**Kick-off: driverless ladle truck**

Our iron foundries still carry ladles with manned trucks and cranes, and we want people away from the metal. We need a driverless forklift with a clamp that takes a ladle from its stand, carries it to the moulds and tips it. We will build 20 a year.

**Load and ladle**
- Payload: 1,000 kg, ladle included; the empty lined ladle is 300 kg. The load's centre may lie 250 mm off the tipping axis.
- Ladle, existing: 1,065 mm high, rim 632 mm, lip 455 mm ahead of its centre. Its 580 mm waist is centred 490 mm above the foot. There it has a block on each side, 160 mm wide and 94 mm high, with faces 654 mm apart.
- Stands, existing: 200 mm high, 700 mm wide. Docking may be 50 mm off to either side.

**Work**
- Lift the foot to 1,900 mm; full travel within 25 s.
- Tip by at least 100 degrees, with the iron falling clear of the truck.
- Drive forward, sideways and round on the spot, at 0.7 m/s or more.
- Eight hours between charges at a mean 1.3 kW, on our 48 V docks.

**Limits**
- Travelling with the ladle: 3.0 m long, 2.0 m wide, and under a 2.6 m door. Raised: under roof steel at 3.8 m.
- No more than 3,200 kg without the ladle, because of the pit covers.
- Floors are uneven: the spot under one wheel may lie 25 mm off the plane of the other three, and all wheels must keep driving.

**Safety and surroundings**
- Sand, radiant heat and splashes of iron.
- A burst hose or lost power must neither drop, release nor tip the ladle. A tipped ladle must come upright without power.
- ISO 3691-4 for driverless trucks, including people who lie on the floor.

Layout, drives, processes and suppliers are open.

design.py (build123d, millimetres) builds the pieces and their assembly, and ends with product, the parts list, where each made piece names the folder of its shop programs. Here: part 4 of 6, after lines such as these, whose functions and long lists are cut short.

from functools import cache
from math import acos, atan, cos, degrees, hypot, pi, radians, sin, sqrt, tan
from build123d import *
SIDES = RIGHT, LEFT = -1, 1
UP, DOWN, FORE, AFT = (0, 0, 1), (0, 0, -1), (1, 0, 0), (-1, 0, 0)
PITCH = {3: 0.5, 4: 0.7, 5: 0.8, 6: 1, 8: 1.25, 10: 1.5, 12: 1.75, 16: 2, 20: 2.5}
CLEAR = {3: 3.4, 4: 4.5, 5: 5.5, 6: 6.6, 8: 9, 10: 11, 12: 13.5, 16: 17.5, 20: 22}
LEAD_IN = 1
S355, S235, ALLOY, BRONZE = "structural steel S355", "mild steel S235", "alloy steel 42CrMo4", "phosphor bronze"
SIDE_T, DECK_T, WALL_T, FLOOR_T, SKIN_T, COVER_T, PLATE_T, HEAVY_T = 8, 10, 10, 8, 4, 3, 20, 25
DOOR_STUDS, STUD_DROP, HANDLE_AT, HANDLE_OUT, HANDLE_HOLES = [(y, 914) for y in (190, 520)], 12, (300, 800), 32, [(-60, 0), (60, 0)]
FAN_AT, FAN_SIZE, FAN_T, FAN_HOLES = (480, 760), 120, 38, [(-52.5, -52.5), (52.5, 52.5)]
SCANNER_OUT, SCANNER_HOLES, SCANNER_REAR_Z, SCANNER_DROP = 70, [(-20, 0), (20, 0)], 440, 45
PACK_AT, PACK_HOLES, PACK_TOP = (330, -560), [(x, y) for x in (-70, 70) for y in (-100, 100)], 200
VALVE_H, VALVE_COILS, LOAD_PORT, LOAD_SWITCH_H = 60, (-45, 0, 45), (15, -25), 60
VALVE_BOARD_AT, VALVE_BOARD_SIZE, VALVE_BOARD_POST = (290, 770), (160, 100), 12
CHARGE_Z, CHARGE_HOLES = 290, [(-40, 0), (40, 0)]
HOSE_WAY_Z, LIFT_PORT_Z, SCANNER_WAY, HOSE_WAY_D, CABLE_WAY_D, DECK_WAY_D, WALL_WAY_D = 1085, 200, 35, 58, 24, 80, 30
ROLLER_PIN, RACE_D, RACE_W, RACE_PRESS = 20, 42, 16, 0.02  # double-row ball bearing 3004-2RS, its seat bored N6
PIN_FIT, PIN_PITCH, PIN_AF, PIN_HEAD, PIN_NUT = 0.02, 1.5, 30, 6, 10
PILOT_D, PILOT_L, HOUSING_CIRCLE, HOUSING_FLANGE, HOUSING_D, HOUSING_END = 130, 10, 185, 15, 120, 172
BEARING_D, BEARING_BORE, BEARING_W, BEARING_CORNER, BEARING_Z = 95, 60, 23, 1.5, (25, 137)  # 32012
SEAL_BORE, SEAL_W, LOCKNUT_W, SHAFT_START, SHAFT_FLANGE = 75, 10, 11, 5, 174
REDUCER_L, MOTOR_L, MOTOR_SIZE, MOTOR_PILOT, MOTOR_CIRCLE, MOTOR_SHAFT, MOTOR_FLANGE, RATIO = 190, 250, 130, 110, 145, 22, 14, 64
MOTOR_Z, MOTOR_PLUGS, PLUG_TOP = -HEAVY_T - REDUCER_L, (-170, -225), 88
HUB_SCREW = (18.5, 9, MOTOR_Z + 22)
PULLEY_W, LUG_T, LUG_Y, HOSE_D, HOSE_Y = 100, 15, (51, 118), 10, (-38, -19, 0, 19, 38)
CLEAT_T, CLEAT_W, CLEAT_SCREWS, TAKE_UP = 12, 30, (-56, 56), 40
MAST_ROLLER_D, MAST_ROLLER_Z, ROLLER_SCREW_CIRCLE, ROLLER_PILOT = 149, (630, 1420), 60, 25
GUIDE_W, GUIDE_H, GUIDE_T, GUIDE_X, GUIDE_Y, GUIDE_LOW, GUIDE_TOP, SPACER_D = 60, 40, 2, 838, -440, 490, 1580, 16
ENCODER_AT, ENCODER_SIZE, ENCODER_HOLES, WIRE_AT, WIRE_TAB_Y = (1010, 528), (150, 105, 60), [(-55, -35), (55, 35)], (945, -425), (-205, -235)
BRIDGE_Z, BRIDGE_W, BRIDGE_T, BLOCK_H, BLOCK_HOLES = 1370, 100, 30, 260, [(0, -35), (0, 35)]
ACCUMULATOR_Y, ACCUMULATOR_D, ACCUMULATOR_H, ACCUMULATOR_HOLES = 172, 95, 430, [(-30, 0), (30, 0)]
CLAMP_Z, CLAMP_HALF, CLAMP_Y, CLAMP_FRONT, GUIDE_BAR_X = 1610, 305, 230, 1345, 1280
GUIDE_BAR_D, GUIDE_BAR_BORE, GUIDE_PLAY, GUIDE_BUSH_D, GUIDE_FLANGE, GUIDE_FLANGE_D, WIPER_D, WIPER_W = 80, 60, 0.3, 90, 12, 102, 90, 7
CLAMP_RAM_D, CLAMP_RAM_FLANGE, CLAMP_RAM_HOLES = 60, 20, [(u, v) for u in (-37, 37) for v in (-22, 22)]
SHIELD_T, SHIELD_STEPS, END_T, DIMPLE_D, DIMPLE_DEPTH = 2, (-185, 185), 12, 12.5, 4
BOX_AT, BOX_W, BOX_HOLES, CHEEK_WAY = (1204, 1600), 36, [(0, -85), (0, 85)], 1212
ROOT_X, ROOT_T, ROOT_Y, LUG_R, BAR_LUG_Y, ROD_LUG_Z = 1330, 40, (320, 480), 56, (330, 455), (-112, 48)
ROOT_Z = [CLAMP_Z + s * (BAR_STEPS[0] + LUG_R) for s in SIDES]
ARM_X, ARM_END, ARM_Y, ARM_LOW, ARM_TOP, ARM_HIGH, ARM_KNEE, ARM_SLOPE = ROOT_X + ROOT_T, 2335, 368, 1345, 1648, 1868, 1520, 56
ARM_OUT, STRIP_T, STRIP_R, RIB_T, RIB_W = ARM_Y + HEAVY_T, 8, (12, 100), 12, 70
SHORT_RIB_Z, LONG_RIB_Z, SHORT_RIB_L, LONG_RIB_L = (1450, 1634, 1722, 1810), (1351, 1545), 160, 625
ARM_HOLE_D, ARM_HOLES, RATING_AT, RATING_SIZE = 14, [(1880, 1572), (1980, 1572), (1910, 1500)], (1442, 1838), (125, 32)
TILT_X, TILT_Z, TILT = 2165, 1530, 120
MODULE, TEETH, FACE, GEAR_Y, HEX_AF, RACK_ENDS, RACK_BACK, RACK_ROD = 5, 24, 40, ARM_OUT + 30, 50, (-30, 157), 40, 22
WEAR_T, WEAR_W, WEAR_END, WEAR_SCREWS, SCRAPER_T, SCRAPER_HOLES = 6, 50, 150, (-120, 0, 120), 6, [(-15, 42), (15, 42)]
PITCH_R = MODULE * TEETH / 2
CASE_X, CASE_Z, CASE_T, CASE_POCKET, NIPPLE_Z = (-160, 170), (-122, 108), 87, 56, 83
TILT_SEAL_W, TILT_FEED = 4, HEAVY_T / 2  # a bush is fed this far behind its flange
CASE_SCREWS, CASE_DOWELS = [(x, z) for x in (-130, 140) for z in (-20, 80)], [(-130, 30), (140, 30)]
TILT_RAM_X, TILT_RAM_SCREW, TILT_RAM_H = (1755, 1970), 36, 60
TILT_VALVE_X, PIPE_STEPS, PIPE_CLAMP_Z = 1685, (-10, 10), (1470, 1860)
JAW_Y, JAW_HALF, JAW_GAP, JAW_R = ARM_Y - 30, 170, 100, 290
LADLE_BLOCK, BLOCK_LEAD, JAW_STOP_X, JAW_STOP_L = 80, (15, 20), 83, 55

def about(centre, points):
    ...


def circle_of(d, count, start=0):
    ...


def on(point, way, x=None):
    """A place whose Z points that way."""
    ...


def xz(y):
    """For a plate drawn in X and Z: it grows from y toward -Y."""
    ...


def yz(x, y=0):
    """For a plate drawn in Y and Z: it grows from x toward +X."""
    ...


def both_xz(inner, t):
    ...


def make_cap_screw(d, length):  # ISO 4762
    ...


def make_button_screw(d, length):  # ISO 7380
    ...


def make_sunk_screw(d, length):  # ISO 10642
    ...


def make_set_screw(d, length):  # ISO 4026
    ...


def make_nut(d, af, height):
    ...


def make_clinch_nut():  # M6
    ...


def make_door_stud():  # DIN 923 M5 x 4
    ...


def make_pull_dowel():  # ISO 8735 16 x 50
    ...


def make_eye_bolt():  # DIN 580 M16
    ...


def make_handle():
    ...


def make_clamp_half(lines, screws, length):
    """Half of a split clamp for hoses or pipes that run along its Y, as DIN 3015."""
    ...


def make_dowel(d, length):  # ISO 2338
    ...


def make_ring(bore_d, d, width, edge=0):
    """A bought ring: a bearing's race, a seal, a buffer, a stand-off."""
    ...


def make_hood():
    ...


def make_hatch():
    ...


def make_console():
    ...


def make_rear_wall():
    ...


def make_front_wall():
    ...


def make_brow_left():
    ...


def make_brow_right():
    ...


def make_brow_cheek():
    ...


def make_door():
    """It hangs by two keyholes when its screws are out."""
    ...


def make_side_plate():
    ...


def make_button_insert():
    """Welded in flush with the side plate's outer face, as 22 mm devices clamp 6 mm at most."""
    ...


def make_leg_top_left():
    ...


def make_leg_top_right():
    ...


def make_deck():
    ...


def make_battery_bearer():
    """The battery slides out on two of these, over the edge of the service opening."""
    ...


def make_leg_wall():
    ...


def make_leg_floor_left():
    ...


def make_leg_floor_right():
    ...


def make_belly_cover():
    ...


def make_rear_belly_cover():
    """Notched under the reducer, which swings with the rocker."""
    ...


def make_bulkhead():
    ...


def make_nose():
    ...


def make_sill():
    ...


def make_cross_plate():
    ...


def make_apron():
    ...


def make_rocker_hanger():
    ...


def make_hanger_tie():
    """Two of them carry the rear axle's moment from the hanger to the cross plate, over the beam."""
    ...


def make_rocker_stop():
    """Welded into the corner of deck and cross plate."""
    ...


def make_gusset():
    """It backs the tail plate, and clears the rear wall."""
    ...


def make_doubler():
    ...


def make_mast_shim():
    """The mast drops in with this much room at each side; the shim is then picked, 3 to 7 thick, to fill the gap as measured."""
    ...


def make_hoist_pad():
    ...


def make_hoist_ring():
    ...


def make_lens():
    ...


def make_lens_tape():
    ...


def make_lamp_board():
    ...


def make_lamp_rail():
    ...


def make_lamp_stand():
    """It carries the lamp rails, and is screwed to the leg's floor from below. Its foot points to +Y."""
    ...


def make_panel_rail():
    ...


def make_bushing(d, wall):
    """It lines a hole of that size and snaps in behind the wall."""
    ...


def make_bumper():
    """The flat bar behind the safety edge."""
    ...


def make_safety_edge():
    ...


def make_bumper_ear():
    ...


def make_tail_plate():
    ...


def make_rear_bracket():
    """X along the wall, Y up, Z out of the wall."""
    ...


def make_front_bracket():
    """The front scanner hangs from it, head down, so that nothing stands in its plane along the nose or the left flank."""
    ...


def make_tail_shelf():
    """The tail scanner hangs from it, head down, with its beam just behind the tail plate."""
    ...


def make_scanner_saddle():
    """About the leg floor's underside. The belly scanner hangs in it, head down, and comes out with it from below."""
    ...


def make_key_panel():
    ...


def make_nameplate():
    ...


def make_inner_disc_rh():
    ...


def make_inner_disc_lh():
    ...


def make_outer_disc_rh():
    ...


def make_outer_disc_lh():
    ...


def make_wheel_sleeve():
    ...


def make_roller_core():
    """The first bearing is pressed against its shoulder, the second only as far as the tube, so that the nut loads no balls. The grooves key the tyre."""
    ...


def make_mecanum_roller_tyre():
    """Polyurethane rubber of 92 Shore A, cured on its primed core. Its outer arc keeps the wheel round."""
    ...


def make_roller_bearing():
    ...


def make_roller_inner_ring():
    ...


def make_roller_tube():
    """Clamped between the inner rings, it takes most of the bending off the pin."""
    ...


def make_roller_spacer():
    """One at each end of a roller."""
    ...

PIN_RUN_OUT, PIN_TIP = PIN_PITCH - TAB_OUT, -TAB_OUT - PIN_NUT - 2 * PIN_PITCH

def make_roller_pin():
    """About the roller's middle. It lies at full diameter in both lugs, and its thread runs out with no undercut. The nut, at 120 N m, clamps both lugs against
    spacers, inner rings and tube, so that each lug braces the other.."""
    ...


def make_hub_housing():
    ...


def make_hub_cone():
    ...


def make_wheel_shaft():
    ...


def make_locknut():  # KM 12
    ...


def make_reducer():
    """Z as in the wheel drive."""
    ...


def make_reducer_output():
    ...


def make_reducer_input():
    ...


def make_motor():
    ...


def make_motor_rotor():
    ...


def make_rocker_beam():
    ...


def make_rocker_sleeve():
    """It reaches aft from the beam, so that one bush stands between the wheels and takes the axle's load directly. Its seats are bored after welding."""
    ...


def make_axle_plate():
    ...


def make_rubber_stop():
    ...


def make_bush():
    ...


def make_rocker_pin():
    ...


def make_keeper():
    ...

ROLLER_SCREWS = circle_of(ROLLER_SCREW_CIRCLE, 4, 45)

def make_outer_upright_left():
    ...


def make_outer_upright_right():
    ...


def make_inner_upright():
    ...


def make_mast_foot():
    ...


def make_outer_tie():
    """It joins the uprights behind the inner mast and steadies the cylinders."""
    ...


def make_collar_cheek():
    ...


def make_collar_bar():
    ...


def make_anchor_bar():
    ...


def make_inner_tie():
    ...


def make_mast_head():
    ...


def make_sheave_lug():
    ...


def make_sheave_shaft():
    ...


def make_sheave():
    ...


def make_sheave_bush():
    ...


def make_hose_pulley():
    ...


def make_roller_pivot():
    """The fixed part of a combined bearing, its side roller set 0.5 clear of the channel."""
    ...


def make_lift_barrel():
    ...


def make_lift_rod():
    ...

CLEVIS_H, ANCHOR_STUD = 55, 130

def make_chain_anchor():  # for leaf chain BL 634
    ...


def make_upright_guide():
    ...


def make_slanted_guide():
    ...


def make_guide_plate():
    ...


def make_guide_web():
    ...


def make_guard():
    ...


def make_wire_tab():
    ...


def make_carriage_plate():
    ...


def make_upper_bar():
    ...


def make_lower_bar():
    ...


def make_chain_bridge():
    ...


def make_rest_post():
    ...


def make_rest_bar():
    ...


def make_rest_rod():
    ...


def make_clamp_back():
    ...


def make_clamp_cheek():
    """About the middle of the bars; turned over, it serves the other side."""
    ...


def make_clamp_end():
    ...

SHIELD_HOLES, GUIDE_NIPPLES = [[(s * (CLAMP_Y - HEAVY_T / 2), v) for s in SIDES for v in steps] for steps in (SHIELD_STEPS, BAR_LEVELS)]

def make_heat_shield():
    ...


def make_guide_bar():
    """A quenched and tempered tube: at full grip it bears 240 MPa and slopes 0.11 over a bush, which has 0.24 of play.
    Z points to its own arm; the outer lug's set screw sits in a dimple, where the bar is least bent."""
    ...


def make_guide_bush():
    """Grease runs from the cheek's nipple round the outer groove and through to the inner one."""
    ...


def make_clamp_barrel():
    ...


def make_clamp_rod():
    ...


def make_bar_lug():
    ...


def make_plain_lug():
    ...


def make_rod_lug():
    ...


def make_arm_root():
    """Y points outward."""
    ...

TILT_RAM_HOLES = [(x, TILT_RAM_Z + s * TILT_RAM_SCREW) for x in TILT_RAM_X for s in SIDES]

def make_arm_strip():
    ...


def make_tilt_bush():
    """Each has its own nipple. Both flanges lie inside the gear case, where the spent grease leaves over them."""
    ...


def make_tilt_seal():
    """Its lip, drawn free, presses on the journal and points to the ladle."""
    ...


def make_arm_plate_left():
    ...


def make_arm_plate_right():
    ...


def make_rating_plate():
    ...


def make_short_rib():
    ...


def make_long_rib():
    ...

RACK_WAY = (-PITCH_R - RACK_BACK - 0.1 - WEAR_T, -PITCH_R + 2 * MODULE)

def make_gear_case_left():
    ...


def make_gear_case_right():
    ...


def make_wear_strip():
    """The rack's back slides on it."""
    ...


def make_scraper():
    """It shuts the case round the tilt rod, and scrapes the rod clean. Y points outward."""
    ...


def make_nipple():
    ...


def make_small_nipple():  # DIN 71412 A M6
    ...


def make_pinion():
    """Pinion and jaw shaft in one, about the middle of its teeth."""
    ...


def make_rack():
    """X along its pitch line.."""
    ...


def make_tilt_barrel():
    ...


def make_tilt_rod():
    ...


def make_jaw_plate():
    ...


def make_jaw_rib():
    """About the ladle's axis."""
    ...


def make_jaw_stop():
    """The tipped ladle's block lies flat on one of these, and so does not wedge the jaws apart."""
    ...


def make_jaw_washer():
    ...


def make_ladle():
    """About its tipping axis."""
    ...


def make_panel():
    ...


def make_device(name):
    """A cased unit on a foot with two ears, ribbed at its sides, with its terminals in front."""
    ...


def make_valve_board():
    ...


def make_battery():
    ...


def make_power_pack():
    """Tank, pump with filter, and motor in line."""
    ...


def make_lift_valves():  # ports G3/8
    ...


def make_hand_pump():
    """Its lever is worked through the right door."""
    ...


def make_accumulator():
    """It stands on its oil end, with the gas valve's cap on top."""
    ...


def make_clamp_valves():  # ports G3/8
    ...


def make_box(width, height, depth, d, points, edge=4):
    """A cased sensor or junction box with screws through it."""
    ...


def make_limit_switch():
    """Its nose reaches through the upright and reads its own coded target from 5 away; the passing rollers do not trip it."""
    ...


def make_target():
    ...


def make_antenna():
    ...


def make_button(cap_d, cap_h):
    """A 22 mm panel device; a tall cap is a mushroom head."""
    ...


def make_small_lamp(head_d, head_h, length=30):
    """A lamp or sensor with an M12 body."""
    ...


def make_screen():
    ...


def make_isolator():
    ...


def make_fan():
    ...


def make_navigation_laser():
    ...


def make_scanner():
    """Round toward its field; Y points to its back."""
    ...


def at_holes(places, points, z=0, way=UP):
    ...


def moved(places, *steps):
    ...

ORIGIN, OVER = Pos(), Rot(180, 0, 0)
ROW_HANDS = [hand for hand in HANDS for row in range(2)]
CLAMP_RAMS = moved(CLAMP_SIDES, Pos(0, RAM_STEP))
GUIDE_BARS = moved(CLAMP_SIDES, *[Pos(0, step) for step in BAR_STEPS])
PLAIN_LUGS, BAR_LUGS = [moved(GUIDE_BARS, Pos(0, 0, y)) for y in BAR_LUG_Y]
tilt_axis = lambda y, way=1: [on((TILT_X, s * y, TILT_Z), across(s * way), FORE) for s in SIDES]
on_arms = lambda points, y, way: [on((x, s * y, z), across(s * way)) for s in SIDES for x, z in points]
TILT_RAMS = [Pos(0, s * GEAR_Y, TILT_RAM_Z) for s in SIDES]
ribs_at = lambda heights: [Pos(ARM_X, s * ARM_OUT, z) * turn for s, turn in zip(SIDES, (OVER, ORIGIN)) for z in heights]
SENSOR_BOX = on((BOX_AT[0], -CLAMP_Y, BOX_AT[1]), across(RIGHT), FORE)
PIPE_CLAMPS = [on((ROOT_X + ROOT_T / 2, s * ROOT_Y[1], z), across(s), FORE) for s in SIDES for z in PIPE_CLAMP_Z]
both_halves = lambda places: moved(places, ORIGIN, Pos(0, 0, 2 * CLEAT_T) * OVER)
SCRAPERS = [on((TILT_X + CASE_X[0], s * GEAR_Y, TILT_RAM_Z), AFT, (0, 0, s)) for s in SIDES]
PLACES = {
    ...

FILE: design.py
    "Guide nipple": [on((CLAMP_FRONT, y, CLAMP_Z + v), FORE) for y, v in GUIDE_NIPPLES],
    "Clamp cylinder": CLAMP_RAMS,
    "Clamp rod": CLAMP_RAMS,
    "Flange screw": at_holes(CLAMP_RAMS, CLAMP_RAM_HOLES, CLAMP_Y + CLAMP_RAM_FLANGE),
    "Sensor box": [SENSOR_BOX],
    "Heat shield": [yz(CLAMP_FRONT) * Pos(0, CLAMP_Z)],
    "Shield screw": [on((CLAMP_FRONT + SHIELD_T, y, CLAMP_Z + v), FORE) for y, v in SHIELD_HOLES],
    "Guide bar": GUIDE_BARS,
    "Plain lug": PLAIN_LUGS,
    "Bar lug": BAR_LUGS,
    "Bar screw": moved(BAR_LUGS, on((-LUG_R, 0, HEAVY_T / 2), AFT)),
    "Rod lug": moved(CLAMP_RAMS, Pos(0, 0, BAR_LUG_Y[1])),
    "Arm root": [Pos(ROOT_X + ROOT_T / 2, s * sum(ROOT_Y) / 2, ROOT_Z[0]) * Rot(0, 0, 90 - 90 * s) for s in SIDES],
    "Pipe clamp": both_halves(PIPE_CLAMPS),
    "Pipe screw": moved(PIPE_CLAMPS, Pos(0, 0, 2 * CLEAT_T)),
    "Arm plate right": [xz(-ARM_Y)],
    "Arm plate left": [xz(ARM_Y)],
    "Arm strip": both_xz(ARM_Y, HEAVY_T + RIB_W),
    "Short rib": ribs_at(SHORT_RIB_Z),
    "Long rib": ribs_at(LONG_RIB_Z),
    "Gear case right": [Pos(TILT_X, 0, TILT_Z) * xz(-ARM_OUT)],
    "Gear case left": [Pos(TILT_X, 0, TILT_Z) * xz(ARM_OUT)],
    "Case screw": on_arms(about((TILT_X, TILT_Z), CASE_SCREWS), ARM_Y, -1),
    "Case dowel": on_arms(about((TILT_X, TILT_Z), CASE_DOWELS), ARM_OUT - 22, 1),
    "Tilt bush": [*tilt_axis(ARM_OUT), *tilt_axis(ARM_OUT + CASE_POCKET, -1)],
    "Tilt seal": tilt_axis(ARM_Y + TILT_SEAL_W, -1),
    "Grease nipple": on_arms([(TILT_X, TILT_Z + NIPPLE_Z)], ARM_OUT + CASE_T, 1),
    "Bush nipple": [on((TILT_X, s * y, TILT_Z + CASE_Z[0]), DOWN, FORE) for s in SIDES for y in (ARM_OUT - TILT_FEED, ARM_OUT + CASE_POCKET + TILT_FEED)],
    "Rating plate": [xz(-ARM_OUT) * Pos(*RATING_AT)],
    "Wear strip": [Pos(TILT_X, s * GEAR_Y, TILT_Z + RACK_WAY[0]) for s in SIDES],
    "Strip screw": [Pos(TILT_X + u, s * GEAR_Y, TILT_Z + CASE_Z[0]) * OVER for s in SIDES for u in WEAR_SCREWS],
    "Scraper": SCRAPERS,
    "Scraper screw": at_holes(SCRAPERS, SCRAPER_HOLES, SCRAPER_T),
    "Pinion": tilt_axis(GEAR_Y),
    "Rack": [Pos(TILT_X, s * GEAR_Y, TILT_Z - PITCH_R) for s in SIDES],
    "Tilt cylinder": TILT_RAMS,
    "Tilt rod": TILT_RAMS,
    "Tilt screw": on_arms(TILT_RAM_HOLES, ARM_OUT + TILT_RAM_H, 1),
    "Jaw plate": tilt_axis(JAW_Y),
    "Jaw rib": [Pos(TILT_X, 0, TILT_Z + z) * Rot(0, 0, 90 - 90 * s) for s in SIDES for z in (-JAW_GAP / 2 - PLATE_T, JAW_GAP / 2)],
    "Jaw stop": [Pos(TILT_X, 0, TILT_Z) * Rot(0, 0, 90 - 90 * s) * yz(u * (JAW_STOP_X + PLATE_T / 2)) for s in SIDES for u in SIDES],
    "Jaw washer": tilt_axis(JAW_Y, -1),
    "Jaw screw": tilt_axis(JAW_Y - DECK_T, -1),
    "Ladle": [Pos(TILT_X, 0, TILT_Z)],
}


def copies(name, piece):
    return [place * piece for place in PLACES[name]]


def every(*names):
    return [f"{name}-{k}" for name in names for k in range(1, len(PLACES[name]) + 1)]


def share(k, count, *names):
    """The k-th of count equal shares of the copies of these pieces."""
    return [copy for name in names for copy in every(name)[k * len(PLACES[name]) // count:(k + 1) * len(PLACES[name]) // count]]


def some(name, *numbers):
    return [f"{name}-{k}" for k in numbers]


def place_of(copy):
    name, _, k = copy.rpartition("-")
    return PLACES[name][int(k) - 1]


def spot(place, point=(0, 0, 0)):
    return [round(v, 3) for v in (place * Pos(*point)).position]


def heading(place, way=UP):
    return [round(v, 6) for v in (place * Pos(*way)).position - place.position]


if __name__ == "__main__":
    assembly = Compound(children=[
        *copies("Sill", make_sill()),  # Sill
        *copies("Leg wall", make_leg_wall()),  # Leg wall
        *copies("Doubler", make_doubler()),  # Doubler

        *copies("Mast shim", make_mast_shim()),  # Mast shim
        *copies("Cross plate", make_cross_plate()),  # Cross plate
        *copies("Apron", make_apron()),  # Apron
        *copies("Bulkhead", make_bulkhead()),  # Bulkhead
        *copies("Leg floor right", make_leg_floor_right()),  # Leg floor right
        *copies("Leg floor left", make_leg_floor_left()),  # Leg floor left
        *copies("Side plate", make_side_plate()),  # Side plate
        *copies("Hoist pad", make_hoist_pad()),  # Hoist pad
        *copies("Button insert", make_button_insert()),  # Button insert
        *copies("Lamp stand", make_lamp_stand()),  # Lamp stand
        *copies("Stand screw", make_button_screw(6, 16)),  # Stand screw
        *copies("Lamp rail", make_lamp_rail()),  # Lamp rail
        *copies("Leg top right", make_leg_top_right()),  # Leg top right
        *copies("Leg top left", make_leg_top_left()),  # Leg top left
        *copies("Deck", make_deck()),  # Deck
        *copies("Rocker hanger", make_rocker_hanger()),  # Rocker hanger
        *copies("Hanger tie", make_hanger_tie()),  # Hanger tie
        *copies("Rocker stop", make_rocker_stop()),  # Rocker stop
        *copies("Gusset", make_gusset()),  # Gusset
        *copies("Nose", make_nose()),  # Nose
        *copies("Rear wall", make_rear_wall()),  # Rear wall
        *copies("Front wall", make_front_wall()),  # Front wall
        *copies("Console", make_console()),  # Console
        *copies("Hood", make_hood()),  # Hood
        *copies("Hatch", make_hatch()),  # Hatch
        *copies("Hatch screw", make_button_screw(5, 10)),  # Hatch screw
        *copies("Brow right", make_brow_right()),  # Brow right
        *copies("Brow left", make_brow_left()),  # Brow left
        *copies("Brow cheek", make_brow_cheek()),  # Brow cheek
        *copies("Guide web", make_guide_web()),  # Guide web
        *copies("Panel rail", make_panel_rail()),  # Panel rail
        *copies("Battery bearer", make_battery_bearer()),  # Battery bearer
        *copies("Cable bushing", make_bushing(CABLE_WAY_D, SKIN_T)),  # Cable bushing
        *copies("Deck bushing", make_bushing(DECK_WAY_D, DECK_T)),  # Deck bushing
        *copies("Wall bushing", make_bushing(WALL_WAY_D, WALL_T)),  # Wall bushing
        *copies("Hose bushing", make_bushing(HOSE_WAY_D, SKIN_T)),  # Hose bushing
        *copies("Door", make_door()),  # Door
        *copies("Door nut", make_clinch_nut()),  # Door nut
        *copies("Door screw", make_button_screw(6, 12)),  # Door screw
        *copies("Door stud", make_door_stud()),  # Door stud
        *copies("Door handle", make_handle()),  # Door handle
        *copies("Handle screw", make_button_screw(5, 12)),  # Handle screw
        *copies("Rear belly cover", make_rear_belly_cover()),  # Rear belly cover
        *copies("Belly cover", make_belly_cover()),  # Belly cover
        *copies("Belly screw", make_button_screw(6, 10)),  # Belly screw
        *copies("Hoist ring", make_hoist_ring()),  # Hoist ring
        *copies("Hoist screw", make_cap_screw(16, 40)),  # Hoist screw
        *copies("Lens tape", make_lens_tape()),  # Lens tape
        *copies("Lens", make_lens()),  # Lens
        *copies("Lamp board", make_lamp_board()),  # Lamp board
        *copies("Lamp screw", make_cap_screw(5, 12)),  # Lamp screw
        *copies("Tail plate", make_tail_plate()),  # Tail plate
        *copies("Bumper", make_bumper()),  # Bumper
        *copies("Bumper ear", make_bumper_ear()),  # Bumper ear
        *copies("Safety edge", make_safety_edge()),  # Safety edge
        *copies("Bumper screw", make_button_screw(6, 12)),  # Bumper screw
        *copies("Rear bracket", make_rear_bracket()),  # Rear bracket
        *copies("Front bracket", make_front_bracket()),  # Front bracket
        *copies("Tail shelf", make_tail_shelf()),  # Tail shelf
        *copies("Scanner saddle", make_scanner_saddle()),  # Scanner saddle
        *copies("Saddle screw", make_button_screw(6, 12)),  # Saddle screw
        *copies("Bracket nut", make_clinch_nut()),  # Bracket nut
        *copies("Bracket screw", make_button_screw(6, 16)),  # Bracket screw
        *copies("Safety scanner", make_scanner()),  # Safety scanner
        *copies("Scanner screw", make_cap_screw(5, 12)),  # Scanner screw
        *copies("Hanging screw", make_cap_screw(5, 50)),  # Hanging screw
        *copies("Key panel", make_key_panel()),  # Key panel
        *copies("Nameplate", make_nameplate()),  # Nameplate
        *copies("Stop button", make_button(34, 30)),  # Stop button
        *copies("Start button", make_button(30, 6)),  # Start button
        *copies("Buzzer", make_button(30, 6)),  # Buzzer
        *copies("Mode switch", make_button(30, 14)),  # Mode switch
        *copies("Tow switch", make_button(30, 14)),  # Tow switch
        *copies("Pendant socket", make_button(30, 10)),  # Pendant socket
        *copies("Button nut", make_nut(22, 27, 6)),  # Button nut
        *copies("Signal lamp", make_small_lamp(16, 4)),  # Signal lamp
        *copies("Screen", make_screen()),  # Screen
        *copies("Screen screw", make_button_screw(4, 12)),  # Screen screw
        *copies("Isolator", make_isolator()),  # Isolator
        *copies("Navigation laser", make_navigation_laser()),  # Navigation laser
        *copies("Antenna", make_antenna()),  # Antenna
        *copies("Hood screw", make_button_screw(4, 12)),  # Hood screw
        *copies("Fan", make_fan()),  # Fan
        *copies("Fan screw", make_button_screw(4, 12)),  # Fan screw
        *copies("Charging contacts", make_box(110, 70, 25, 6, CHARGE_HOLES)),  # Charging contacts
        *copies("Contact screw", make_cap_screw(6, 35)),  # Contact screw
        *copies("Battery", make_battery()),  # Battery
        *copies("Battery screw", make_cap_screw(10, 30)),  # Battery screw
        *copies("Power pack", make_power_pack()),  # Power pack
        *copies("Pack screw", make_cap_screw(8, 16)),  # Pack screw
        *copies("Lift valves", make_lift_valves()),  # Lift valves
        *copies("Valve screw", make_cap_screw(8, 75)),  # Valve screw
        *copies("Load switch", make_small_lamp(28, LOAD_SWITCH_H, 12)),  # Load switch
        *copies("Hand pump", make_hand_pump()),  # Hand pump
        *copies("Pump screw", make_cap_screw(8, 16)),  # Pump screw
        *copies("Panel", make_panel()),  # Panel
        *copies("Panel screw", make_cap_screw(8, 16)),  # Panel screw
        *copies("Servo drive", make_device("Servo drive")),  # Servo drive
        *copies("Pump controller", make_device("Pump controller")),  # Pump controller
        *copies("Contactor", make_device("Contactor")),  # Contactor
        *copies("Main fuse", make_device("Main fuse")),  # Main fuse
        *copies("Bus block", make_device("Bus block")),  # Bus block
        *copies("Converter", make_device("Converter")),  # Converter
        *copies("Safety controller", make_device("Safety controller")),  # Safety controller
        *copies("Vehicle controller", make_device("Vehicle controller")),  # Vehicle controller
        *copies("Valve relay", make_device("Valve relay")),  # Valve relay
        *copies("Clamp relay", make_device("Clamp relay")),  # Clamp relay
        *copies("Speed monitor", make_device("Speed monitor")),  # Speed monitor
        *copies("Standby battery", make_device("Standby battery")),  # Standby battery
        *copies("Brake relay", make_device("Brake relay")),  # Brake relay
        *copies("Charge contactor", make_device("Charge contactor")),  # Charge contactor
        *copies("Charge fuse", make_device("Charge fuse")),  # Charge fuse
        *copies("Radio", make_device("Radio")),  # Radio
        *copies("Device screw", make_cap_screw(4, 8)),  # Device screw
        *copies("Board post", make_ring(3, 4.2, VALVE_BOARD_POST)),  # Board post
        *copies("Valve board", make_valve_board()),  # Valve board
        *copies("Board screw", make_cap_screw(3, 6)),  # Board screw
        *copies("Rocker beam", make_rocker_beam()),  # Rocker beam
        *copies("Rocker sleeve", make_rocker_sleeve()),  # Rocker sleeve
        *copies("Axle plate", make_axle_plate()),  # Axle plate
        *copies("Rubber stop", make_rubber_stop()),  # Rubber stop
        *copies("Rocker pin", make_rocker_pin()),  # Rocker pin
        *copies("Pin nipple", make_nipple()),  # Pin nipple
        *copies("Keeper", make_keeper()),  # Keeper
        *copies("Keeper screw", make_cap_screw(10, 20)),  # Keeper screw
        *copies("Bush", make_bush()),  # Bush
        *copies("Hub housing", make_hub_housing()),  # Hub housing
        *copies("Hub bearing cup", make_ring(78.04, BEARING_D, BEARING_W, LEAD_IN)),  # Hub bearing cup
        *copies("Hub bearing cone", make_hub_cone()),  # Hub bearing cone
        *copies("Hub seal", make_ring(SEAL_BORE, BEARING_D, SEAL_W, LEAD_IN)),  # Hub seal
        *copies("Wheel shaft", make_wheel_shaft()),  # Wheel shaft
        *copies("Locknut", make_locknut()),  # Locknut
        *copies("Housing screw", make_cap_screw(12, 35)),  # Housing screw
        *copies("Reducer screw", make_cap_screw(12, 60)),  # Reducer screw
        *copies("Reducer", make_reducer()),  # Reducer
        *copies("Reducer output", make_reducer_output()),  # Reducer output
        *copies("Reducer input", make_reducer_input()),  # Reducer input
        *copies("Wheel motor", make_motor()),  # Wheel motor
        *copies("Motor rotor", make_motor_rotor()),  # Motor rotor
        *copies("Hub screw", make_cap_screw(6, 20)),  # Hub screw
        *copies("Motor screw", make_cap_screw(8, 30)),  # Motor screw
        *copies("Inner disc RH", make_inner_disc_rh()),  # Inner disc RH
        *copies("Inner disc LH", make_inner_disc_lh()),  # Inner disc LH
        *copies("Outer disc RH", make_outer_disc_rh()),  # Outer disc RH
        *copies("Outer disc LH", make_outer_disc_lh()),  # Outer disc LH
        *copies("Wheel sleeve", make_wheel_sleeve()),  # Wheel sleeve
        *copies("Roller core", make_roller_core()),  # Roller core
        *copies("Mecanum roller tyre", make_mecanum_roller_tyre()),  # Mecanum roller tyre
        *copies("Roller bearing", make_roller_bearing()),  # Roller bearing
        *copies("Roller inner ring", make_roller_inner_ring()),  # Roller inner ring
        *copies("Roller tube", make_roller_tube()),  # Roller tube
        *copies("Roller spacer", make_roller_spacer()),  # Roller spacer
        *copies("Roller pin", make_roller_pin()),  # Roller pin
        *copies("Roller nut", make_nut(ROLLER_PIN, PIN_AF, PIN_NUT)),  # Roller nut
        *copies("Wheel screw", make_cap_screw(12, 35)),  # Wheel screw
        *copies("Outer upright right", make_outer_upright_right()),  # Outer upright right
        *copies("Outer upright left", make_outer_upright_left()),  # Outer upright left
        *copies("Mast foot", make_mast_foot()),  # Mast foot
        *copies("Outer tie", make_outer_tie()),  # Outer tie
        *copies("Collar cheek", make_collar_cheek()),  # Collar cheek
        *copies("Collar bar", make_collar_bar()),  # Collar bar
        *copies("Anchor bar", make_anchor_bar()),  # Anchor bar
        *copies("Mast bolt", make_cap_screw(20, 55)),  # Mast bolt
        *copies("Mast dowel", make_pull_dowel()),  # Mast dowel
        *copies("Hose cleat", make_clamp_half(HOSE_Y, CLEAT_SCREWS, 130)),  # Hose cleat
        *copies("Cleat screw", make_cap_screw(6, 35)),  # Cleat screw
        *copies("Lift cylinder", make_lift_barrel()),  # Lift cylinder
        *copies("Lift rod", make_lift_rod()),  # Lift rod
        *copies("Cylinder screw", make_cap_screw(12, 40)),  # Cylinder screw
        *copies("Rod nut", make_nut(20, 30, 18)),  # Rod nut
        *copies("Inner upright", make_inner_upright()),  # Inner upright
        *copies("Inner tie", make_inner_tie()),  # Inner tie
        *copies("Mast head", make_mast_head()),  # Mast head
        *copies("Mast eye", make_eye_bolt()),  # Mast eye
        *copies("Sheave lug", make_sheave_lug()),  # Sheave lug
        *copies("Sheave shaft", make_sheave_shaft()),  # Sheave shaft
        *copies("Sheave", make_sheave()),  # Sheave
        *copies("Sheave bush", make_sheave_bush()),  # Sheave bush
        *copies("Hose pulley", make_hose_pulley()),  # Hose pulley
        *copies("Mast roller pivot", make_roller_pivot()),  # Mast roller pivot
        *copies("Mast roller", make_ring(90.06, MAST_ROLLER_D, 36.6, 2)),  # Mast roller
        *copies("Mast roller screw", make_sunk_screw(12, 35)),  # Mast roller screw
        *copies("Carriage roller screw", make_cap_screw(12, 40)),  # Carriage roller screw
        *copies("Chain anchor", make_chain_anchor()),  # Chain anchor
        *copies("Anchor nut", make_nut(16, 24, 14.8)),  # Anchor nut
        *copies("Anchor lock nut", make_nut(16, 24, 8)),  # Anchor lock nut
        *copies("Carriage stop", make_cap_screw(16, 16)),  # Carriage stop
        *copies("Limit target", make_target()),  # Limit target
        *copies("Upright guide", make_upright_guide()),  # Upright guide
        *copies("Slanted guide", make_slanted_guide()),  # Slanted guide
        *copies("Guide spacer", make_ring(CLEAR[8], SPACER_D, GUIDE_H)),  # Guide spacer
        *copies("Guide plate", make_guide_plate()),  # Guide plate
        *copies("Guide screw", make_cap_screw(8, 55)),  # Guide screw
        *copies("Guard", make_guard()),  # Guard
        *copies("Guard screw", make_button_screw(8, 16)),  # Guard screw
        *copies("Rail plug", make_button_screw(8, 12)),  # Rail plug
        *copies("Lift limit switch", make_limit_switch()),  # Lift limit switch
        *copies("Top switch", make_small_lamp(24, 20, 17)),  # Top switch
        *copies("Switch screw", make_cap_screw(5, 40)),  # Switch screw
        *copies("Draw-wire encoder", make_box(*ENCODER_SIZE, 6, ENCODER_HOLES)),  # Draw-wire encoder
        *copies("Box screw", make_cap_screw(6, 75)),  # Box screw
        *copies("Wire tab", make_wire_tab()),  # Wire tab
        *copies("Tab screw", make_cap_screw(6, 20)),  # Tab screw
        *copies("Carriage plate", make_carriage_plate()),  # Carriage plate
        *copies("Lower bar", make_lower_bar()),  # Lower bar
        *copies("Upper bar", make_upper_bar()),  # Upper bar
        *copies("Chain bridge", make_chain_bridge()),  # Chain bridge
        *copies("Clamp valves", make_clamp_valves()),  # Clamp valves
        *copies("Accumulator", make_accumulator()),  # Accumulator
        *copies("Block screw", make_cap_screw(8, 45)),  # Block screw
        *copies("Rest post", make_rest_post()),  # Rest post
        *copies("Rest bar", make_rest_bar()),  # Rest bar
        *copies("Rest rod", make_rest_rod()),  # Rest rod
        *copies("Post screw", make_cap_screw(10, 30)),  # Post screw
        *copies("Clamp back", make_clamp_back()),  # Clamp back
        *copies("Clamp cheek", make_clamp_cheek()),  # Clamp cheek
        *copies("Clamp end", make_clamp_end()),  # Clamp end
        *copies("Clamp screw", make_cap_screw(16, 50)),  # Clamp screw
        *copies("Guide bush", make_guide_bush()),  # Guide bush
        *copies("Wiper", make_ring(GUIDE_BAR_D - GUIDE_PLAY, WIPER_D, WIPER_W, 0.5)),  # Wiper
        *copies("Guide nipple", make_small_nipple()),  # Guide nipple
        *copies("Clamp cylinder", make_clamp_barrel()),  # Clamp cylinder
        *copies("Clamp rod", make_clamp_rod()),  # Clamp rod
        *copies("Flange screw", make_cap_screw(10, 40)),  # Flange screw
        *copies("Sensor box", make_box(BOX_W, 200, 60, 6, BOX_HOLES)),  # Sensor box
        *copies("Heat shield", make_heat_shield()),  # Heat shield
        *copies("Shield screw", make_button_screw(6, 12)),  # Shield screw
        *copies("Guide bar", make_guide_bar()),  # Guide bar
        *copies("Plain lug", make_plain_lug()),  # Plain lug
        *copies("Bar lug", make_bar_lug()),  # Bar lug
        *copies("Bar screw", make_set_screw(12, 20)),  # Bar screw
        *copies("Rod lug", make_rod_lug()),  # Rod lug
        *copies("Arm root", make_arm_root()),  # Arm root
        *copies("Pipe clamp", make_clamp_half(PIPE_STEPS, [0], 36)),  # Pipe clamp
        *copies("Pipe screw", make_cap_screw(6, 35)),  # Pipe screw
        *copies("Arm plate right", make_arm_plate_right()),  # Arm plate right
        *copies("Arm plate left", make_arm_plate_left()),  # Arm plate left
        *copies("Arm strip", make_arm_strip()),  # Arm strip
        *copies("Short rib", make_short_rib()),  # Short rib
        *copies("Long rib", make_long_rib()),  # Long rib
        *copies("Gear case right", make_gear_case_right()),  # Gear case right
        *copies("Gear case left", make_gear_case_left()),  # Gear case left
        *copies("Case screw", make_sunk_screw(10, 45)),  # Case screw
        *copies("Case dowel", make_dowel(10, 40)),  # Case dowel
        *copies("Tilt bush", make_tilt_bush()),  # Tilt bush
        *copies("Tilt seal", make_tilt_seal()),  # Tilt seal
        *copies("Grease nipple", make_nipple()),  # Grease nipple
        *copies("Bush nipple", make_nipple()),  # Bush nipple
        *copies("Rating plate", make_rating_plate()),  # Rating plate
        *copies("Wear strip", make_wear_strip()),  # Wear strip
        *copies("Strip screw", make_cap_screw(5, 20)),  # Strip screw
        *copies("Scraper", make_scraper()),  # Scraper
        *copies("Scraper screw", make_cap_screw(5, 16)),  # Scraper screw
        *copies("Pinion", make_pinion()),  # Pinion
        *copies("Rack", make_rack()),  # Rack
        *copies("Tilt cylinder", make_tilt_barrel()),  # Tilt cylinder
        *copies("Tilt rod", make_tilt_rod()),  # Tilt rod
        *copies("Tilt screw", make_cap_screw(12, 80)),  # Tilt screw
        *copies("Jaw plate", make_jaw_plate()),  # Jaw plate
        *copies("Jaw rib", make_jaw_rib()),  # Jaw rib
        *copies("Jaw stop", make_jaw_stop()),  # Jaw stop
        *copies("Jaw washer", make_jaw_washer()),  # Jaw washer
        *copies("Jaw screw", make_sunk_screw(12, 35)),  # Jaw screw
        *copies("Ladle", make_ladle()),  # Ladle
    ])

    YELLOW, DARK, GREY, SILVER = "#eba414 paint", "#383b46 paint", "#4c4850 paint", "#a4a8ae paint"
    MOTOR = "servo motor 48 V 1.5 kW, 4.8 N m at 3000 rpm, with safety-rated absolute sin/cos encoder and 5 N m brake, 24 V 16 W"
    REDUCER = "planetary reducer 64:1, size 142, 450 N m"
    COMBINED = "combined mast bearing 149 with adjustable side roller"
    RACE = "sealed double-row ball bearing 3004-2RS, 20 x 42 x 16, C 14.5 kN, C0 9.6 kN, greased for life"
    LIFT_RAM = "hydraulic cylinder, bore 40, rod 32, stroke 1015, 180 bar, with burst valve; two work together"
    CLAMP_RAM = "hydraulic cylinder, bore 50, rod 28, stroke 250, 160 bar, with position encoder, and a pilot check valve for the rod side in its base"
    TILT_RAM = "hydraulic cylinder, bore 50, rod 22, stroke 126, 180 bar, with absolute position encoder and two counterbalance valves on its head"

    def made(material, finish, *names, **more):
        return {name: {"folder": name.lower().replace(" ", "_"), "material": material, "finish": finish, **more} for name in names}

    def standard(name):
        return {"bought": name}

    def unit(name, finish, grams, *threads, **more):
        return {"bought": name, "finish": finish, "grams": grams, **({"threads": list(threads)} if threads else {}), **more}

    def male(d, start, end, pitch=None):
        return {"male": True, "d": d, "pitch": pitch or PITCH[d], "from": list(start), "to": list(end)}

    def female(d, start, end, pitch=None):
        return {**male(d, start, end, pitch), "male": False}

    pieces = {
        **made(S355, YELLOW, "Sill", "Leg wall", "Doubler", "Cross plate", "Apron", "Bulkhead", "Leg floor right", "Leg floor left", "Side plate", "Hoist pad", "Leg top right", "Leg top left", "Deck",
               "Rocker hanger", "Hanger tie", "Rocker stop", "Gusset", "Guide web", "Tail plate", "Tail shelf", "Rear bracket", "Front bracket", "Bumper", "Bumper ear"),
        **made(S235, YELLOW, "Lamp stand", "Lamp rail", "Button insert", "Nose", "Rear wall", "Front wall", "Console", "Hood", "Brow right", "Brow left", "Brow cheek", "Panel rail",
               "Battery bearer", "Door", "Hatch", "Belly cover", "Rear belly cover", "Scanner saddle"),
        **made("acrylic", "#c8ff78 plastic", "Lens"),
        **made("FR4", "white", "Lamp board"),
        **made(S355, "#eeeae0 paint", "Rest rod"),
        **made(S235, "black paint", "Key panel"),
        **made("aluminium 5052-H32", "#e6e6e2 paint", "Nameplate", "Rating plate"),
        **made("galvanised steel DX51D", "zinc steel", "Panel"),
        **made("FR4", "green", "Valve board"),
        **made(S355, DARK, "Rocker beam", "Rocker sleeve", "Axle plate", "Outer upright right", "Outer upright left", "Mast foot", "Outer tie", "Collar cheek", "Collar bar",
               "Anchor bar", "Inner upright", "Inner tie", "Mast head", "Sheave lug", "Carriage plate", "Lower bar", "Upper bar", "Chain bridge", "Clamp back", "Clamp cheek",
               "Clamp end", "Plain lug", "Bar lug"),
        **made(ALLOY, "steel", "Rocker pin", "Sheave shaft", "Pinion", "Rack"),
        **made(S355, "zinc steel", "Keeper", "Jaw washer", "Mast shim"),
        **made(BRONZE, "bronze", "Bush", "Tilt bush", "Sheave bush", "Guide bush", "Wear strip", "Scraper"),
        **made(S355, "blackened steel", "Hub housing"),
        **made(S355, "#8e9092 paint", "Inner disc RH", "Inner disc LH", "Outer disc RH", "Outer disc LH", "Wheel sleeve"),
        **made(S355, "steel", "Roller core", "Roller tube", "Roller spacer"),
        **made("rubber PU", "#2c2e30 plastic", "Mecanum roller tyre"),
        **made("steel C45", "blackened steel", "Sheave"),
        **made("acetal (POM)", "black plastic", "Hose pulley"),
        **made(S235, GREY, "Upright guide", "Slanted guide"),
        **made(S235, "#e4e4e6 paint", "Guide plate"),
        **made(S235, "#b4bcc0 paint", "Guard"),
        **made(S235, "zinc steel", "Wire tab"),
        **made(S355, "#8f90a0 paint", "Rest post", "Rest bar"),
        **made("stainless steel 304", "stainless steel", "Heat shield"),
        **made(ALLOY, "chrome", "Guide bar"),
        **made(S355, "#6e4648 paint", "Rod lug"),
        **made(S355, SILVER, "Arm root", "Arm plate right", "Arm plate left", "Short rib", "Long rib", "Jaw plate", "Jaw rib", "Jaw stop"),
        **made(S235, SILVER, "Arm strip"),
        **made("aluminium 6061-T6", "aluminium", "Gear case right", "Gear case left"),
        "Cable bushing": unit("push-in cable grommet 24 x 20", "black rubber", 2, material="rubber EPDM"),
        "Deck bushing": unit("push-in cable grommet 80 x 76", "black rubber", 10, material="rubber EPDM"),
        "Wall bushing": unit("push-in cable grommet 30 x 26", "black rubber", 4, material="rubber EPDM"),
        "Hose bushing": unit("push-in cable grommet 58 x 54", "black rubber", 4, material="rubber EPDM"),
        "Door nut": standard("CLINCH M6"),
        "Door screw": standard("ISO7380 M6x12 with thread lock"),
        "Door stud": unit("shoulder screw DIN 923 M5 x 4, with thread lock", "zinc steel", 4, male(5, (0, 0, 0), (0, 0, -7))),
        "Door handle": unit("bow handle, 120 centres, M5", "black plastic", 60, *[female(5, (u, v, 0), (u, v, 12)) for u, v in HANDLE_HOLES]),
        "Handle screw": standard("ISO7380 M5x12 with thread lock"),
        "Hatch screw": standard("ISO7380 M5x10 with thread lock"),
        "Stand screw": standard("ISO7380 M6x16 with thread lock"),
        "Belly screw": standard("ISO7380 M6x10 with thread lock"),
        "Hoist ring": unit("swivel hoist ring M16, 1.5 t", YELLOW, 750, material="alloy steel 42CrMo4"),
        "Hoist screw": standard("ISO4762 M16x40"),
        "Lens tape": unit("double-sided acrylic foam tape 9 x 1", "grey plastic", 9, material="foam"),
        "Lamp screw": standard("ISO4762 M5x12 with thread lock"),
        "Safety edge": unit("self-adhesive safety edge 20 x 40 with moulded corners, trips at 80 N within 4 mm and gives 25, two closed circuits, 24 V", "#eeeae0 plastic", 2200, material="rubber EPDM"),
        "Bumper screw": standard("ISO7380 M6x12 with thread lock"),
        "Bracket nut": standard("CLINCH M6"),
        "Bracket screw": standard("ISO7380 M6x16 with thread lock"),
        "Safety scanner": unit("safety laser scanner 270 degrees, 24 V 6 W", "#2a2a2c plastic", 800, *[female(5, (u, v, 0), (u, v, 12)) for u, v in SCANNER_HOLES]),
        "Scanner screw": standard("ISO4762 M5x12 with thread lock"),
        "Saddle screw": standard("ISO7380 M6x12 with thread lock"),
        "Hanging screw": standard("ISO4762 M5x50 with thread lock"),
        "Stop button": unit("emergency stop button 22 mm, two channels, 24 V", "#c0281e plastic", 60, male(22, (0, 0, 0), (0, 0, -20), 1.5)),
        "Start button": unit("lit push button 22 mm, 24 V 0.5 W", "white plastic", 40, male(22, (0, 0, 0), (0, 0, -20), 1.5)),
        "Buzzer": unit("panel buzzer 22 mm, 24 V 0.5 W", "#b98a1c plastic", 30, male(22, (0, 0, 0), (0, 0, -20), 1.5)),
        "Mode switch": unit("key switch 22 mm for automatic, off and manual, two channels, 24 V", "black plastic", 70, male(22, (0, 0, 0), (0, 0, -20), 1.5)),
        "Tow switch": unit("key switch 22 mm that lifts the brakes for towing, 24 V", "black plastic", 70, male(22, (0, 0, 0), (0, 0, -20), 1.5)),
        "Pendant socket": unit("panel socket 22 mm with cap, for the hand pendant, 24 V", "zinc steel", 50, male(22, (0, 0, 0), (0, 0, -20), 1.5)),
        "Button nut": unit("panel nut M22 x 1.5", "zinc steel", 10, female(22, (0, 0, 0), (0, 0, 6), 1.5)),
        "Signal lamp": unit("LED indicator M12 x 1, 24 V 0.3 W", "white plastic", 12, male(12, (0, 0, 0), (0, 0, -30), 1)),
        "Screen": unit("touch screen 7 inch, 24 V 8 W", "black plastic", 700),
        "Screen screw": standard("ISO7380 M4x12 with thread lock"),
        "Isolator": unit("battery isolator switch 48 V 250 A", "#c0281e plastic", 400),
        "Navigation laser": unit("navigation laser scanner 360 degrees, 24 V 10 W", "#55575c plastic", 1000),
        "Antenna": unit("dome antenna for Wi-Fi, stud M12 x 1", "white plastic", 90, male(12, (0, 0, 0), (0, 0, -15), 1)),
        "Hood screw": standard("ISO7380 M4x12 with thread lock"),
        "Fan": unit("filter fan 120 mm with finger guard and M4 inserts, 24 V 5 W", "black plastic", 300, *[female(4, (u, v, 0), (u, v, 12)) for u, v in FAN_HOLES]),
        "Fan screw": standard("ISO7380 M4x12 with thread lock"),
        "Charging contacts": unit("charging contact plate 60 V 60 A", "black plastic", 400),
        "Contact screw": standard("ISO4762 M6x35"),
        "Battery": unit("lithium iron phosphate battery 51.2 V 230 Ah with BMS protection, thermistors and shrouded posts", "#2d3340 paint", 115000),
        "Battery screw": standard("ISO4762 M10x30 with thread lock"),
        "Power pack": unit("hydraulic power pack 48 V 3 kW, 8 L/min, with 8 L tank, filter and relief valve at 180 bar", "dark grey paint", 29000,
                           *[female(8, (0, y, PACK_TOP), (0, y, PACK_TOP - 20)) for y in (-55, 55)]),
        "Pack screw": standard("ISO4762 M8x16 with thread lock"),
        "Lift valves": unit("lift valve block with a proportional lowering valve and a seated holding valve in series, both shut without current, manual lowering and pressure sensor, 24 V 20 W coils", "aluminium", 3500,
                            female(12, (*LOAD_PORT, VALVE_H), (*LOAD_PORT, VALVE_H - 14), 1.5)),
        "Load switch": unit("safety pressure switch M12 x 1.5, two channels, closed under 72 bar, 24 V 1 W", "stainless steel", 150, male(12, (0, 0, 0), (0, 0, -12), 1.5)),
        "Hand pump": unit("hand pump with lever, 6 cm3 a stroke, check valves and relief valve at 180 bar", "#c0281e paint", 2800),
        "Pump screw": standard("ISO4762 M8x16 with thread lock"),
        "Valve screw": standard("ISO4762 M8x75"),
        "Panel screw": standard("ISO4762 M8x16 with thread lock"),
        "Servo drive": unit("servo drive 48 V 40 A, 100 A peak, CAN, safe torque off, safe brake output and encoder loop-through", "#30343a plastic", 1000),
        "Pump controller": unit("pump motor controller 48 V 120 A, CAN", "#30343a plastic", 1200),
        "Contactor": unit("DC contactor 48 V 250 A, 24 V 4 W coil with suppressor, mirror contact and pre-charge", "black plastic", 450),
        "Main fuse": unit("fuse 250 A 80 V in its holder", "black plastic", 200),
        "Bus block": unit("fused bus block 48 V 250 A, plus and minus", "grey plastic", 900),
        "Converter": unit("DC-DC converter 48 V to 24 V 15 A, with fused outputs", "aluminium", 900),
        "Safety controller": unit("safety controller 24 V 5 W, two channels, with CANopen Safety", "#e8c020 plastic", 400),
        "Vehicle controller": unit("vehicle controller 24 V 15 W with inertial unit, CAN and Ethernet", "aluminium", 1200),
        "Valve relay": unit("safety relay, two force-guided channels in series on each of two paths, 24 V 6 A, 2 W coils", "#e8c020 plastic", 200),
        "Clamp relay": unit("safety relay, two force-guided channels that break both leads of the release valve's coil, 24 V 6 A, 2 W coils", "#e8c020 plastic", 200),
        "Speed monitor": unit("safe speed and direction monitor for four sin/cos encoders, PL d, 24 V 4 W", "#e8c020 plastic", 300),
        "Standby battery": unit("buffer battery 24 V 2 Ah with charger, protection and 5 A fuse", "#2d3340 plastic", 650),
        "Brake relay": unit("relay with four force-guided change-over pairs and a mirror contact, 24 V 2 A, 2 W coil with suppressor", "grey plastic", 250),
        "Charge contactor": unit("two-pole DC contactor 60 V 100 A, 24 V 4 W coil with suppressor and mirror contact", "black plastic", 400),
        "Charge fuse": unit("fuse 80 A 80 V in its holder", "black plastic", 150),
        "Radio": unit("industrial Wi-Fi client with Ethernet, 24 V 6 W", "aluminium", 400),
        "Device screw": standard("ISO4762 M4x8 with thread lock"),
        "Board post": standard("STANDOFF M3x12"),
        "Board screw": standard("ISO4762 M3x6"),
        "Rubber stop": unit("rubber stop 25 x 25 with M8 stud", "black rubber", 25, male(8, (0, 0, 0), (0, 0, -10)), material="rubber NR"),
        "Pin nipple": unit("button head grease nipple M10 x 1", "zinc steel", 15, male(10, (0, 0, 0), (0, 0, -10), 1)),
        "Keeper screw": standard("ISO4762 M10x20 with thread lock"),
        "Hub bearing cup": unit("taper roller bearing 32012", "steel", 250),
        "Hub bearing cone": unit("taper roller bearing 32012", "steel", 340),
        "Hub seal": unit("radial lip seal 75 x 95 x 10", "black rubber", 40, material="rubber NBR"),
        **made(ALLOY, "steel", "Wheel shaft", threads=[male(BEARING_BORE, (0, 0, SHAFT_START), (0, 0, BEARING_Z[0]), 2)]),
        "Locknut": unit("self-locking shaft nut KM 12, M60 x 2", "steel", 160, female(BEARING_BORE, (0, 0, 0), (0, 0, LOCKNUT_W), 2)),
        "Housing screw": standard("ISO4762 M12x35"),
        "Reducer screw": standard("ISO4762 M12x60"),
        "Reducer": unit(REDUCER, "black paint", 14000, *[female(12, (u, v, -HEAVY_T), (u, v, -HEAVY_T - 20)) for u, v in circle_of(HOUSING_CIRCLE, 4, 45)],
                            *[female(8, (u, v, MOTOR_Z), (u, v, MOTOR_Z + 20)) for u, v in circle_of(MOTOR_CIRCLE, 4, 45)]),
        "Reducer output": unit(REDUCER, "steel", 4000),
        "Reducer input": unit(REDUCER, "steel", 1000, female(6, (HUB_SCREW[0], -1, HUB_SCREW[2]), (HUB_SCREW[0], -20, HUB_SCREW[2]))),
        "Wheel motor": unit(MOTOR, "black paint", 9000),
        "Motor rotor": unit(MOTOR, "steel", 3000),
        "Hub screw": standard("ISO4762 M6x20 with thread lock"),
        "Motor screw": standard("ISO4762 M8x30"),
        "Roller bearing": unit(RACE, "steel", 45),
        "Roller inner ring": unit(RACE, "steel", 45),
        **made(ALLOY, "steel", "Roller pin", threads=[male(ROLLER_PIN, (0, 0, PIN_RUN_OUT), (0, 0, PIN_TIP), PIN_PITCH)]),
        "Roller nut": standard("ISO4035 M20x1.5 with thread lock"),
        "Wheel screw": standard("ISO4762 M12x35 with thread lock"),
        "Mast bolt": standard("ISO4762 M20x55"),
        "Mast dowel": unit("dowel pin with pulling thread ISO 8735 16 x 50", "steel", 72),
        "Hose cleat": unit("half of a split clamp for five lines of 10, polypropylene", "black plastic", 35, material="PP"),
        "Cleat screw": standard("ISO4762 M6x35 with thread lock"),
        "Lift cylinder": unit(LIFT_RAM, DARK, 11000, female(12, (0, 0, 0), (0, 0, 25))),
        "Lift rod": unit(LIFT_RAM, "chrome", 11000, male(20, (0, 0, 0), (0, 0, HEAVY_T + 24))),
        "Cylinder screw": standard("ISO4762 M12x40"),
        "Rod nut": standard("ISO4032 M20 with thread lock"),
        "Mast roller pivot": unit(COMBINED, "steel", 2300, *[female(12, (u, v, 0), (u, v, 24)) for u, v in ROLLER_SCREWS]),
        "Mast roller": unit(COMBINED, "steel", 3100),
        "Mast roller screw": standard("ISO10642 M12x35 with thread lock"),
        "Carriage roller screw": standard("ISO4762 M12x40"),
        "Chain anchor": unit("anchor M16 x 130 with pin, for leaf chain BL 634", "zinc steel", 550, male(16, (0, 0, 0), (0, 0, -ANCHOR_STUD))),
        "Anchor nut": standard("ISO4032 M16"),
        "Anchor lock nut": standard("ISO4035 M16"),
        "Carriage stop": standard("ISO4762 M16x16 with thread lock"),
        "Limit target": unit("coded transponder target on a post, stud M8 with thread lock", "#dcdce4 plastic", 30, male(8, (0, 0, 0), (0, 0, -12))),
        "Guide spacer": unit("spacer sleeve 9 x 16 x 40", "zinc steel", 43),
        "Guide screw": standard("ISO4762 M8x55"),
        "Guard screw": standard("ISO7380 M8x16 with thread lock"),
        "Rail plug": standard("ISO7380 M8x12 with thread lock"),
        "Mast eye": unit("eye bolt DIN 580 M16, 700 kg, to hoist the inner mast", "zinc steel", 280, male(16, (0, 0, 0), (0, 0, -27))),
        "Lift limit switch": unit("coded transponder safety limit switch, range 8 mm, two channels, 24 V 0.5 W", "#dcdce4 plastic", 120),
        "Top switch": unit("inductive slow-down switch M12 x 1, angled, range 8 mm, 24 V 0.3 W", "#dcdce4 plastic", 30, male(12, (0, 0, 0), (0, 0, -17), 1)),
        "Switch screw": standard("ISO4762 M5x40"),
        "Draw-wire encoder": unit("absolute draw-wire encoder 3 m, two channels, CANopen Safety, 24 V 2 W", "#6f7f9c paint", 1100),
        "Box screw": standard("ISO4762 M6x75"),
        "Tab screw": standard("ISO4762 M6x20 with thread lock"),
        "Clamp valves": unit("clamp and tilt valve block with CAN node, 160 bar reducing valve for the clamp, flow dividers, grip and accumulator pressure sensors on CANopen Safety, "
                             "a seated release valve with position switch that is wired past the node, a righting valve that is open without current, the accumulator's check, relief and drain valves, "
                             "and screw overrides, 24 V 20 W coils on supplies of their own", DARK, 14000, *[female(8, (u, v, 0), (u, v, 20)) for u, v in BLOCK_HOLES]),
        "Accumulator": unit("piston accumulator 1.5 L, 250 bar, filled with nitrogen to 80 bar", "black paint", 10000, *[female(8, (u, v, 0), (u, v, 20)) for u, v in ACCUMULATOR_HOLES]),
        "Block screw": standard("ISO4762 M8x45"),
        "Post screw": standard("ISO4762 M10x30"),
        "Clamp screw": standard("ISO4762 M16x50"),
        "Wiper": unit("wiper ring 80 x 90 x 7", "black rubber", 15, material="rubber FKM"),
        "Guide nipple": unit("grease nipple DIN 71412 A M6", "zinc steel", 3, male(6, (0, 0, 0), (0, 0, -5.5))),
        "Pipe clamp": unit("half of a twin pipe clamp DIN 3015-3 for 10, aluminium", "aluminium", 25),
        "Pipe screw": standard("ISO4762 M6x35 with thread lock"),
        "Strip screw": standard("ISO4762 M5x20 with thread lock"),
        "Scraper screw": standard("ISO4762 M5x16 with thread lock"),
        "Clamp cylinder": unit(CLAMP_RAM, "black paint", 6000),

        "Clamp rod": unit(CLAMP_RAM, "chrome", 2800, male(20, (0, 0, BAR_LUG_Y[1]), (0, 0, ROOT_Y[1] + 23))),
        "Flange screw": standard("ISO4762 M10x40"),
        "Sensor box": unit("sensor junction box with CAN node, 24 V 2 W", "#6e4648 paint", 600),
        "Shield screw": standard("ISO7380 M6x12 with thread lock"),
        "Bar screw": standard("ISO4026 M12x20 with thread lock"),
        "Case screw": standard("ISO10642 M10x45 with thread lock"),
        "Case dowel": standard("ISO2338 10x40"),
        "Grease nipple": unit("button head grease nipple M10 x 1", "zinc steel", 15, male(10, (0, 0, 0), (0, 0, -10), 1)),
        "Bush nipple": unit("button head grease nipple M10 x 1", "zinc steel", 15, male(10, (0, 0, 0), (0, 0, -10), 1)),
        "Tilt seal": unit("pivot dust seal 60 x 70 x 4", "black rubber", 10, material="rubber FKM"),
        "Tilt cylinder": unit(TILT_RAM, "#7c8086 paint", 6500),
        "Tilt rod": unit(TILT_RAM, "chrome", 1100, male(16, (TILT_X + RACK_ENDS[0], 0, 0), (TILT_X + RACK_ENDS[0] + 24, 0, 0))),
        "Tilt screw": standard("ISO4762 M12x80"),
        "Jaw screw": standard("ISO10642 M12x35 with thread lock"),
        "Ladle": unit("lined foundry ladle for 500 kg of iron", "#8b9096 paint", 300000, material=S235, prop=True),
    }

    def welds(a, *others):
        return [[a, b, "weld"] for b in others]

    def pairs(first, second, how):
        """Each of the second list with its share of the first."""
        return [[first[k * len(first) // len(second)], b, how] for k, b in enumerate(second)]

    HANDED = {name: every(f"{name} right", f"{name} left") for name in ("Leg floor", "Leg top", "Brow", "Outer upright", "Arm plate", "Gear case")}
    ROW_DISCS = [[f"{kind} disc {'RH' if hand > 0 else 'LH'}-{ROW_HANDS[:k + 1].count(hand)}" for kind in ("Inner", "Outer")] for k, hand in enumerate(ROW_HANDS)]
    ROCKER_BUSHES, ARM_BUSHES, CASE_BUSHES = every("Bush"), share(0, 2, "Tilt bush"), share(1, 2, "Tilt bush")
    NAMES = ("right", "left")

    drive_case = lambda k: share(k, 4, "Hub housing", "Hub bearing cup", "Hub seal", "Housing screw", "Reducer screw", "Reducer", "Wheel motor", "Motor screw")
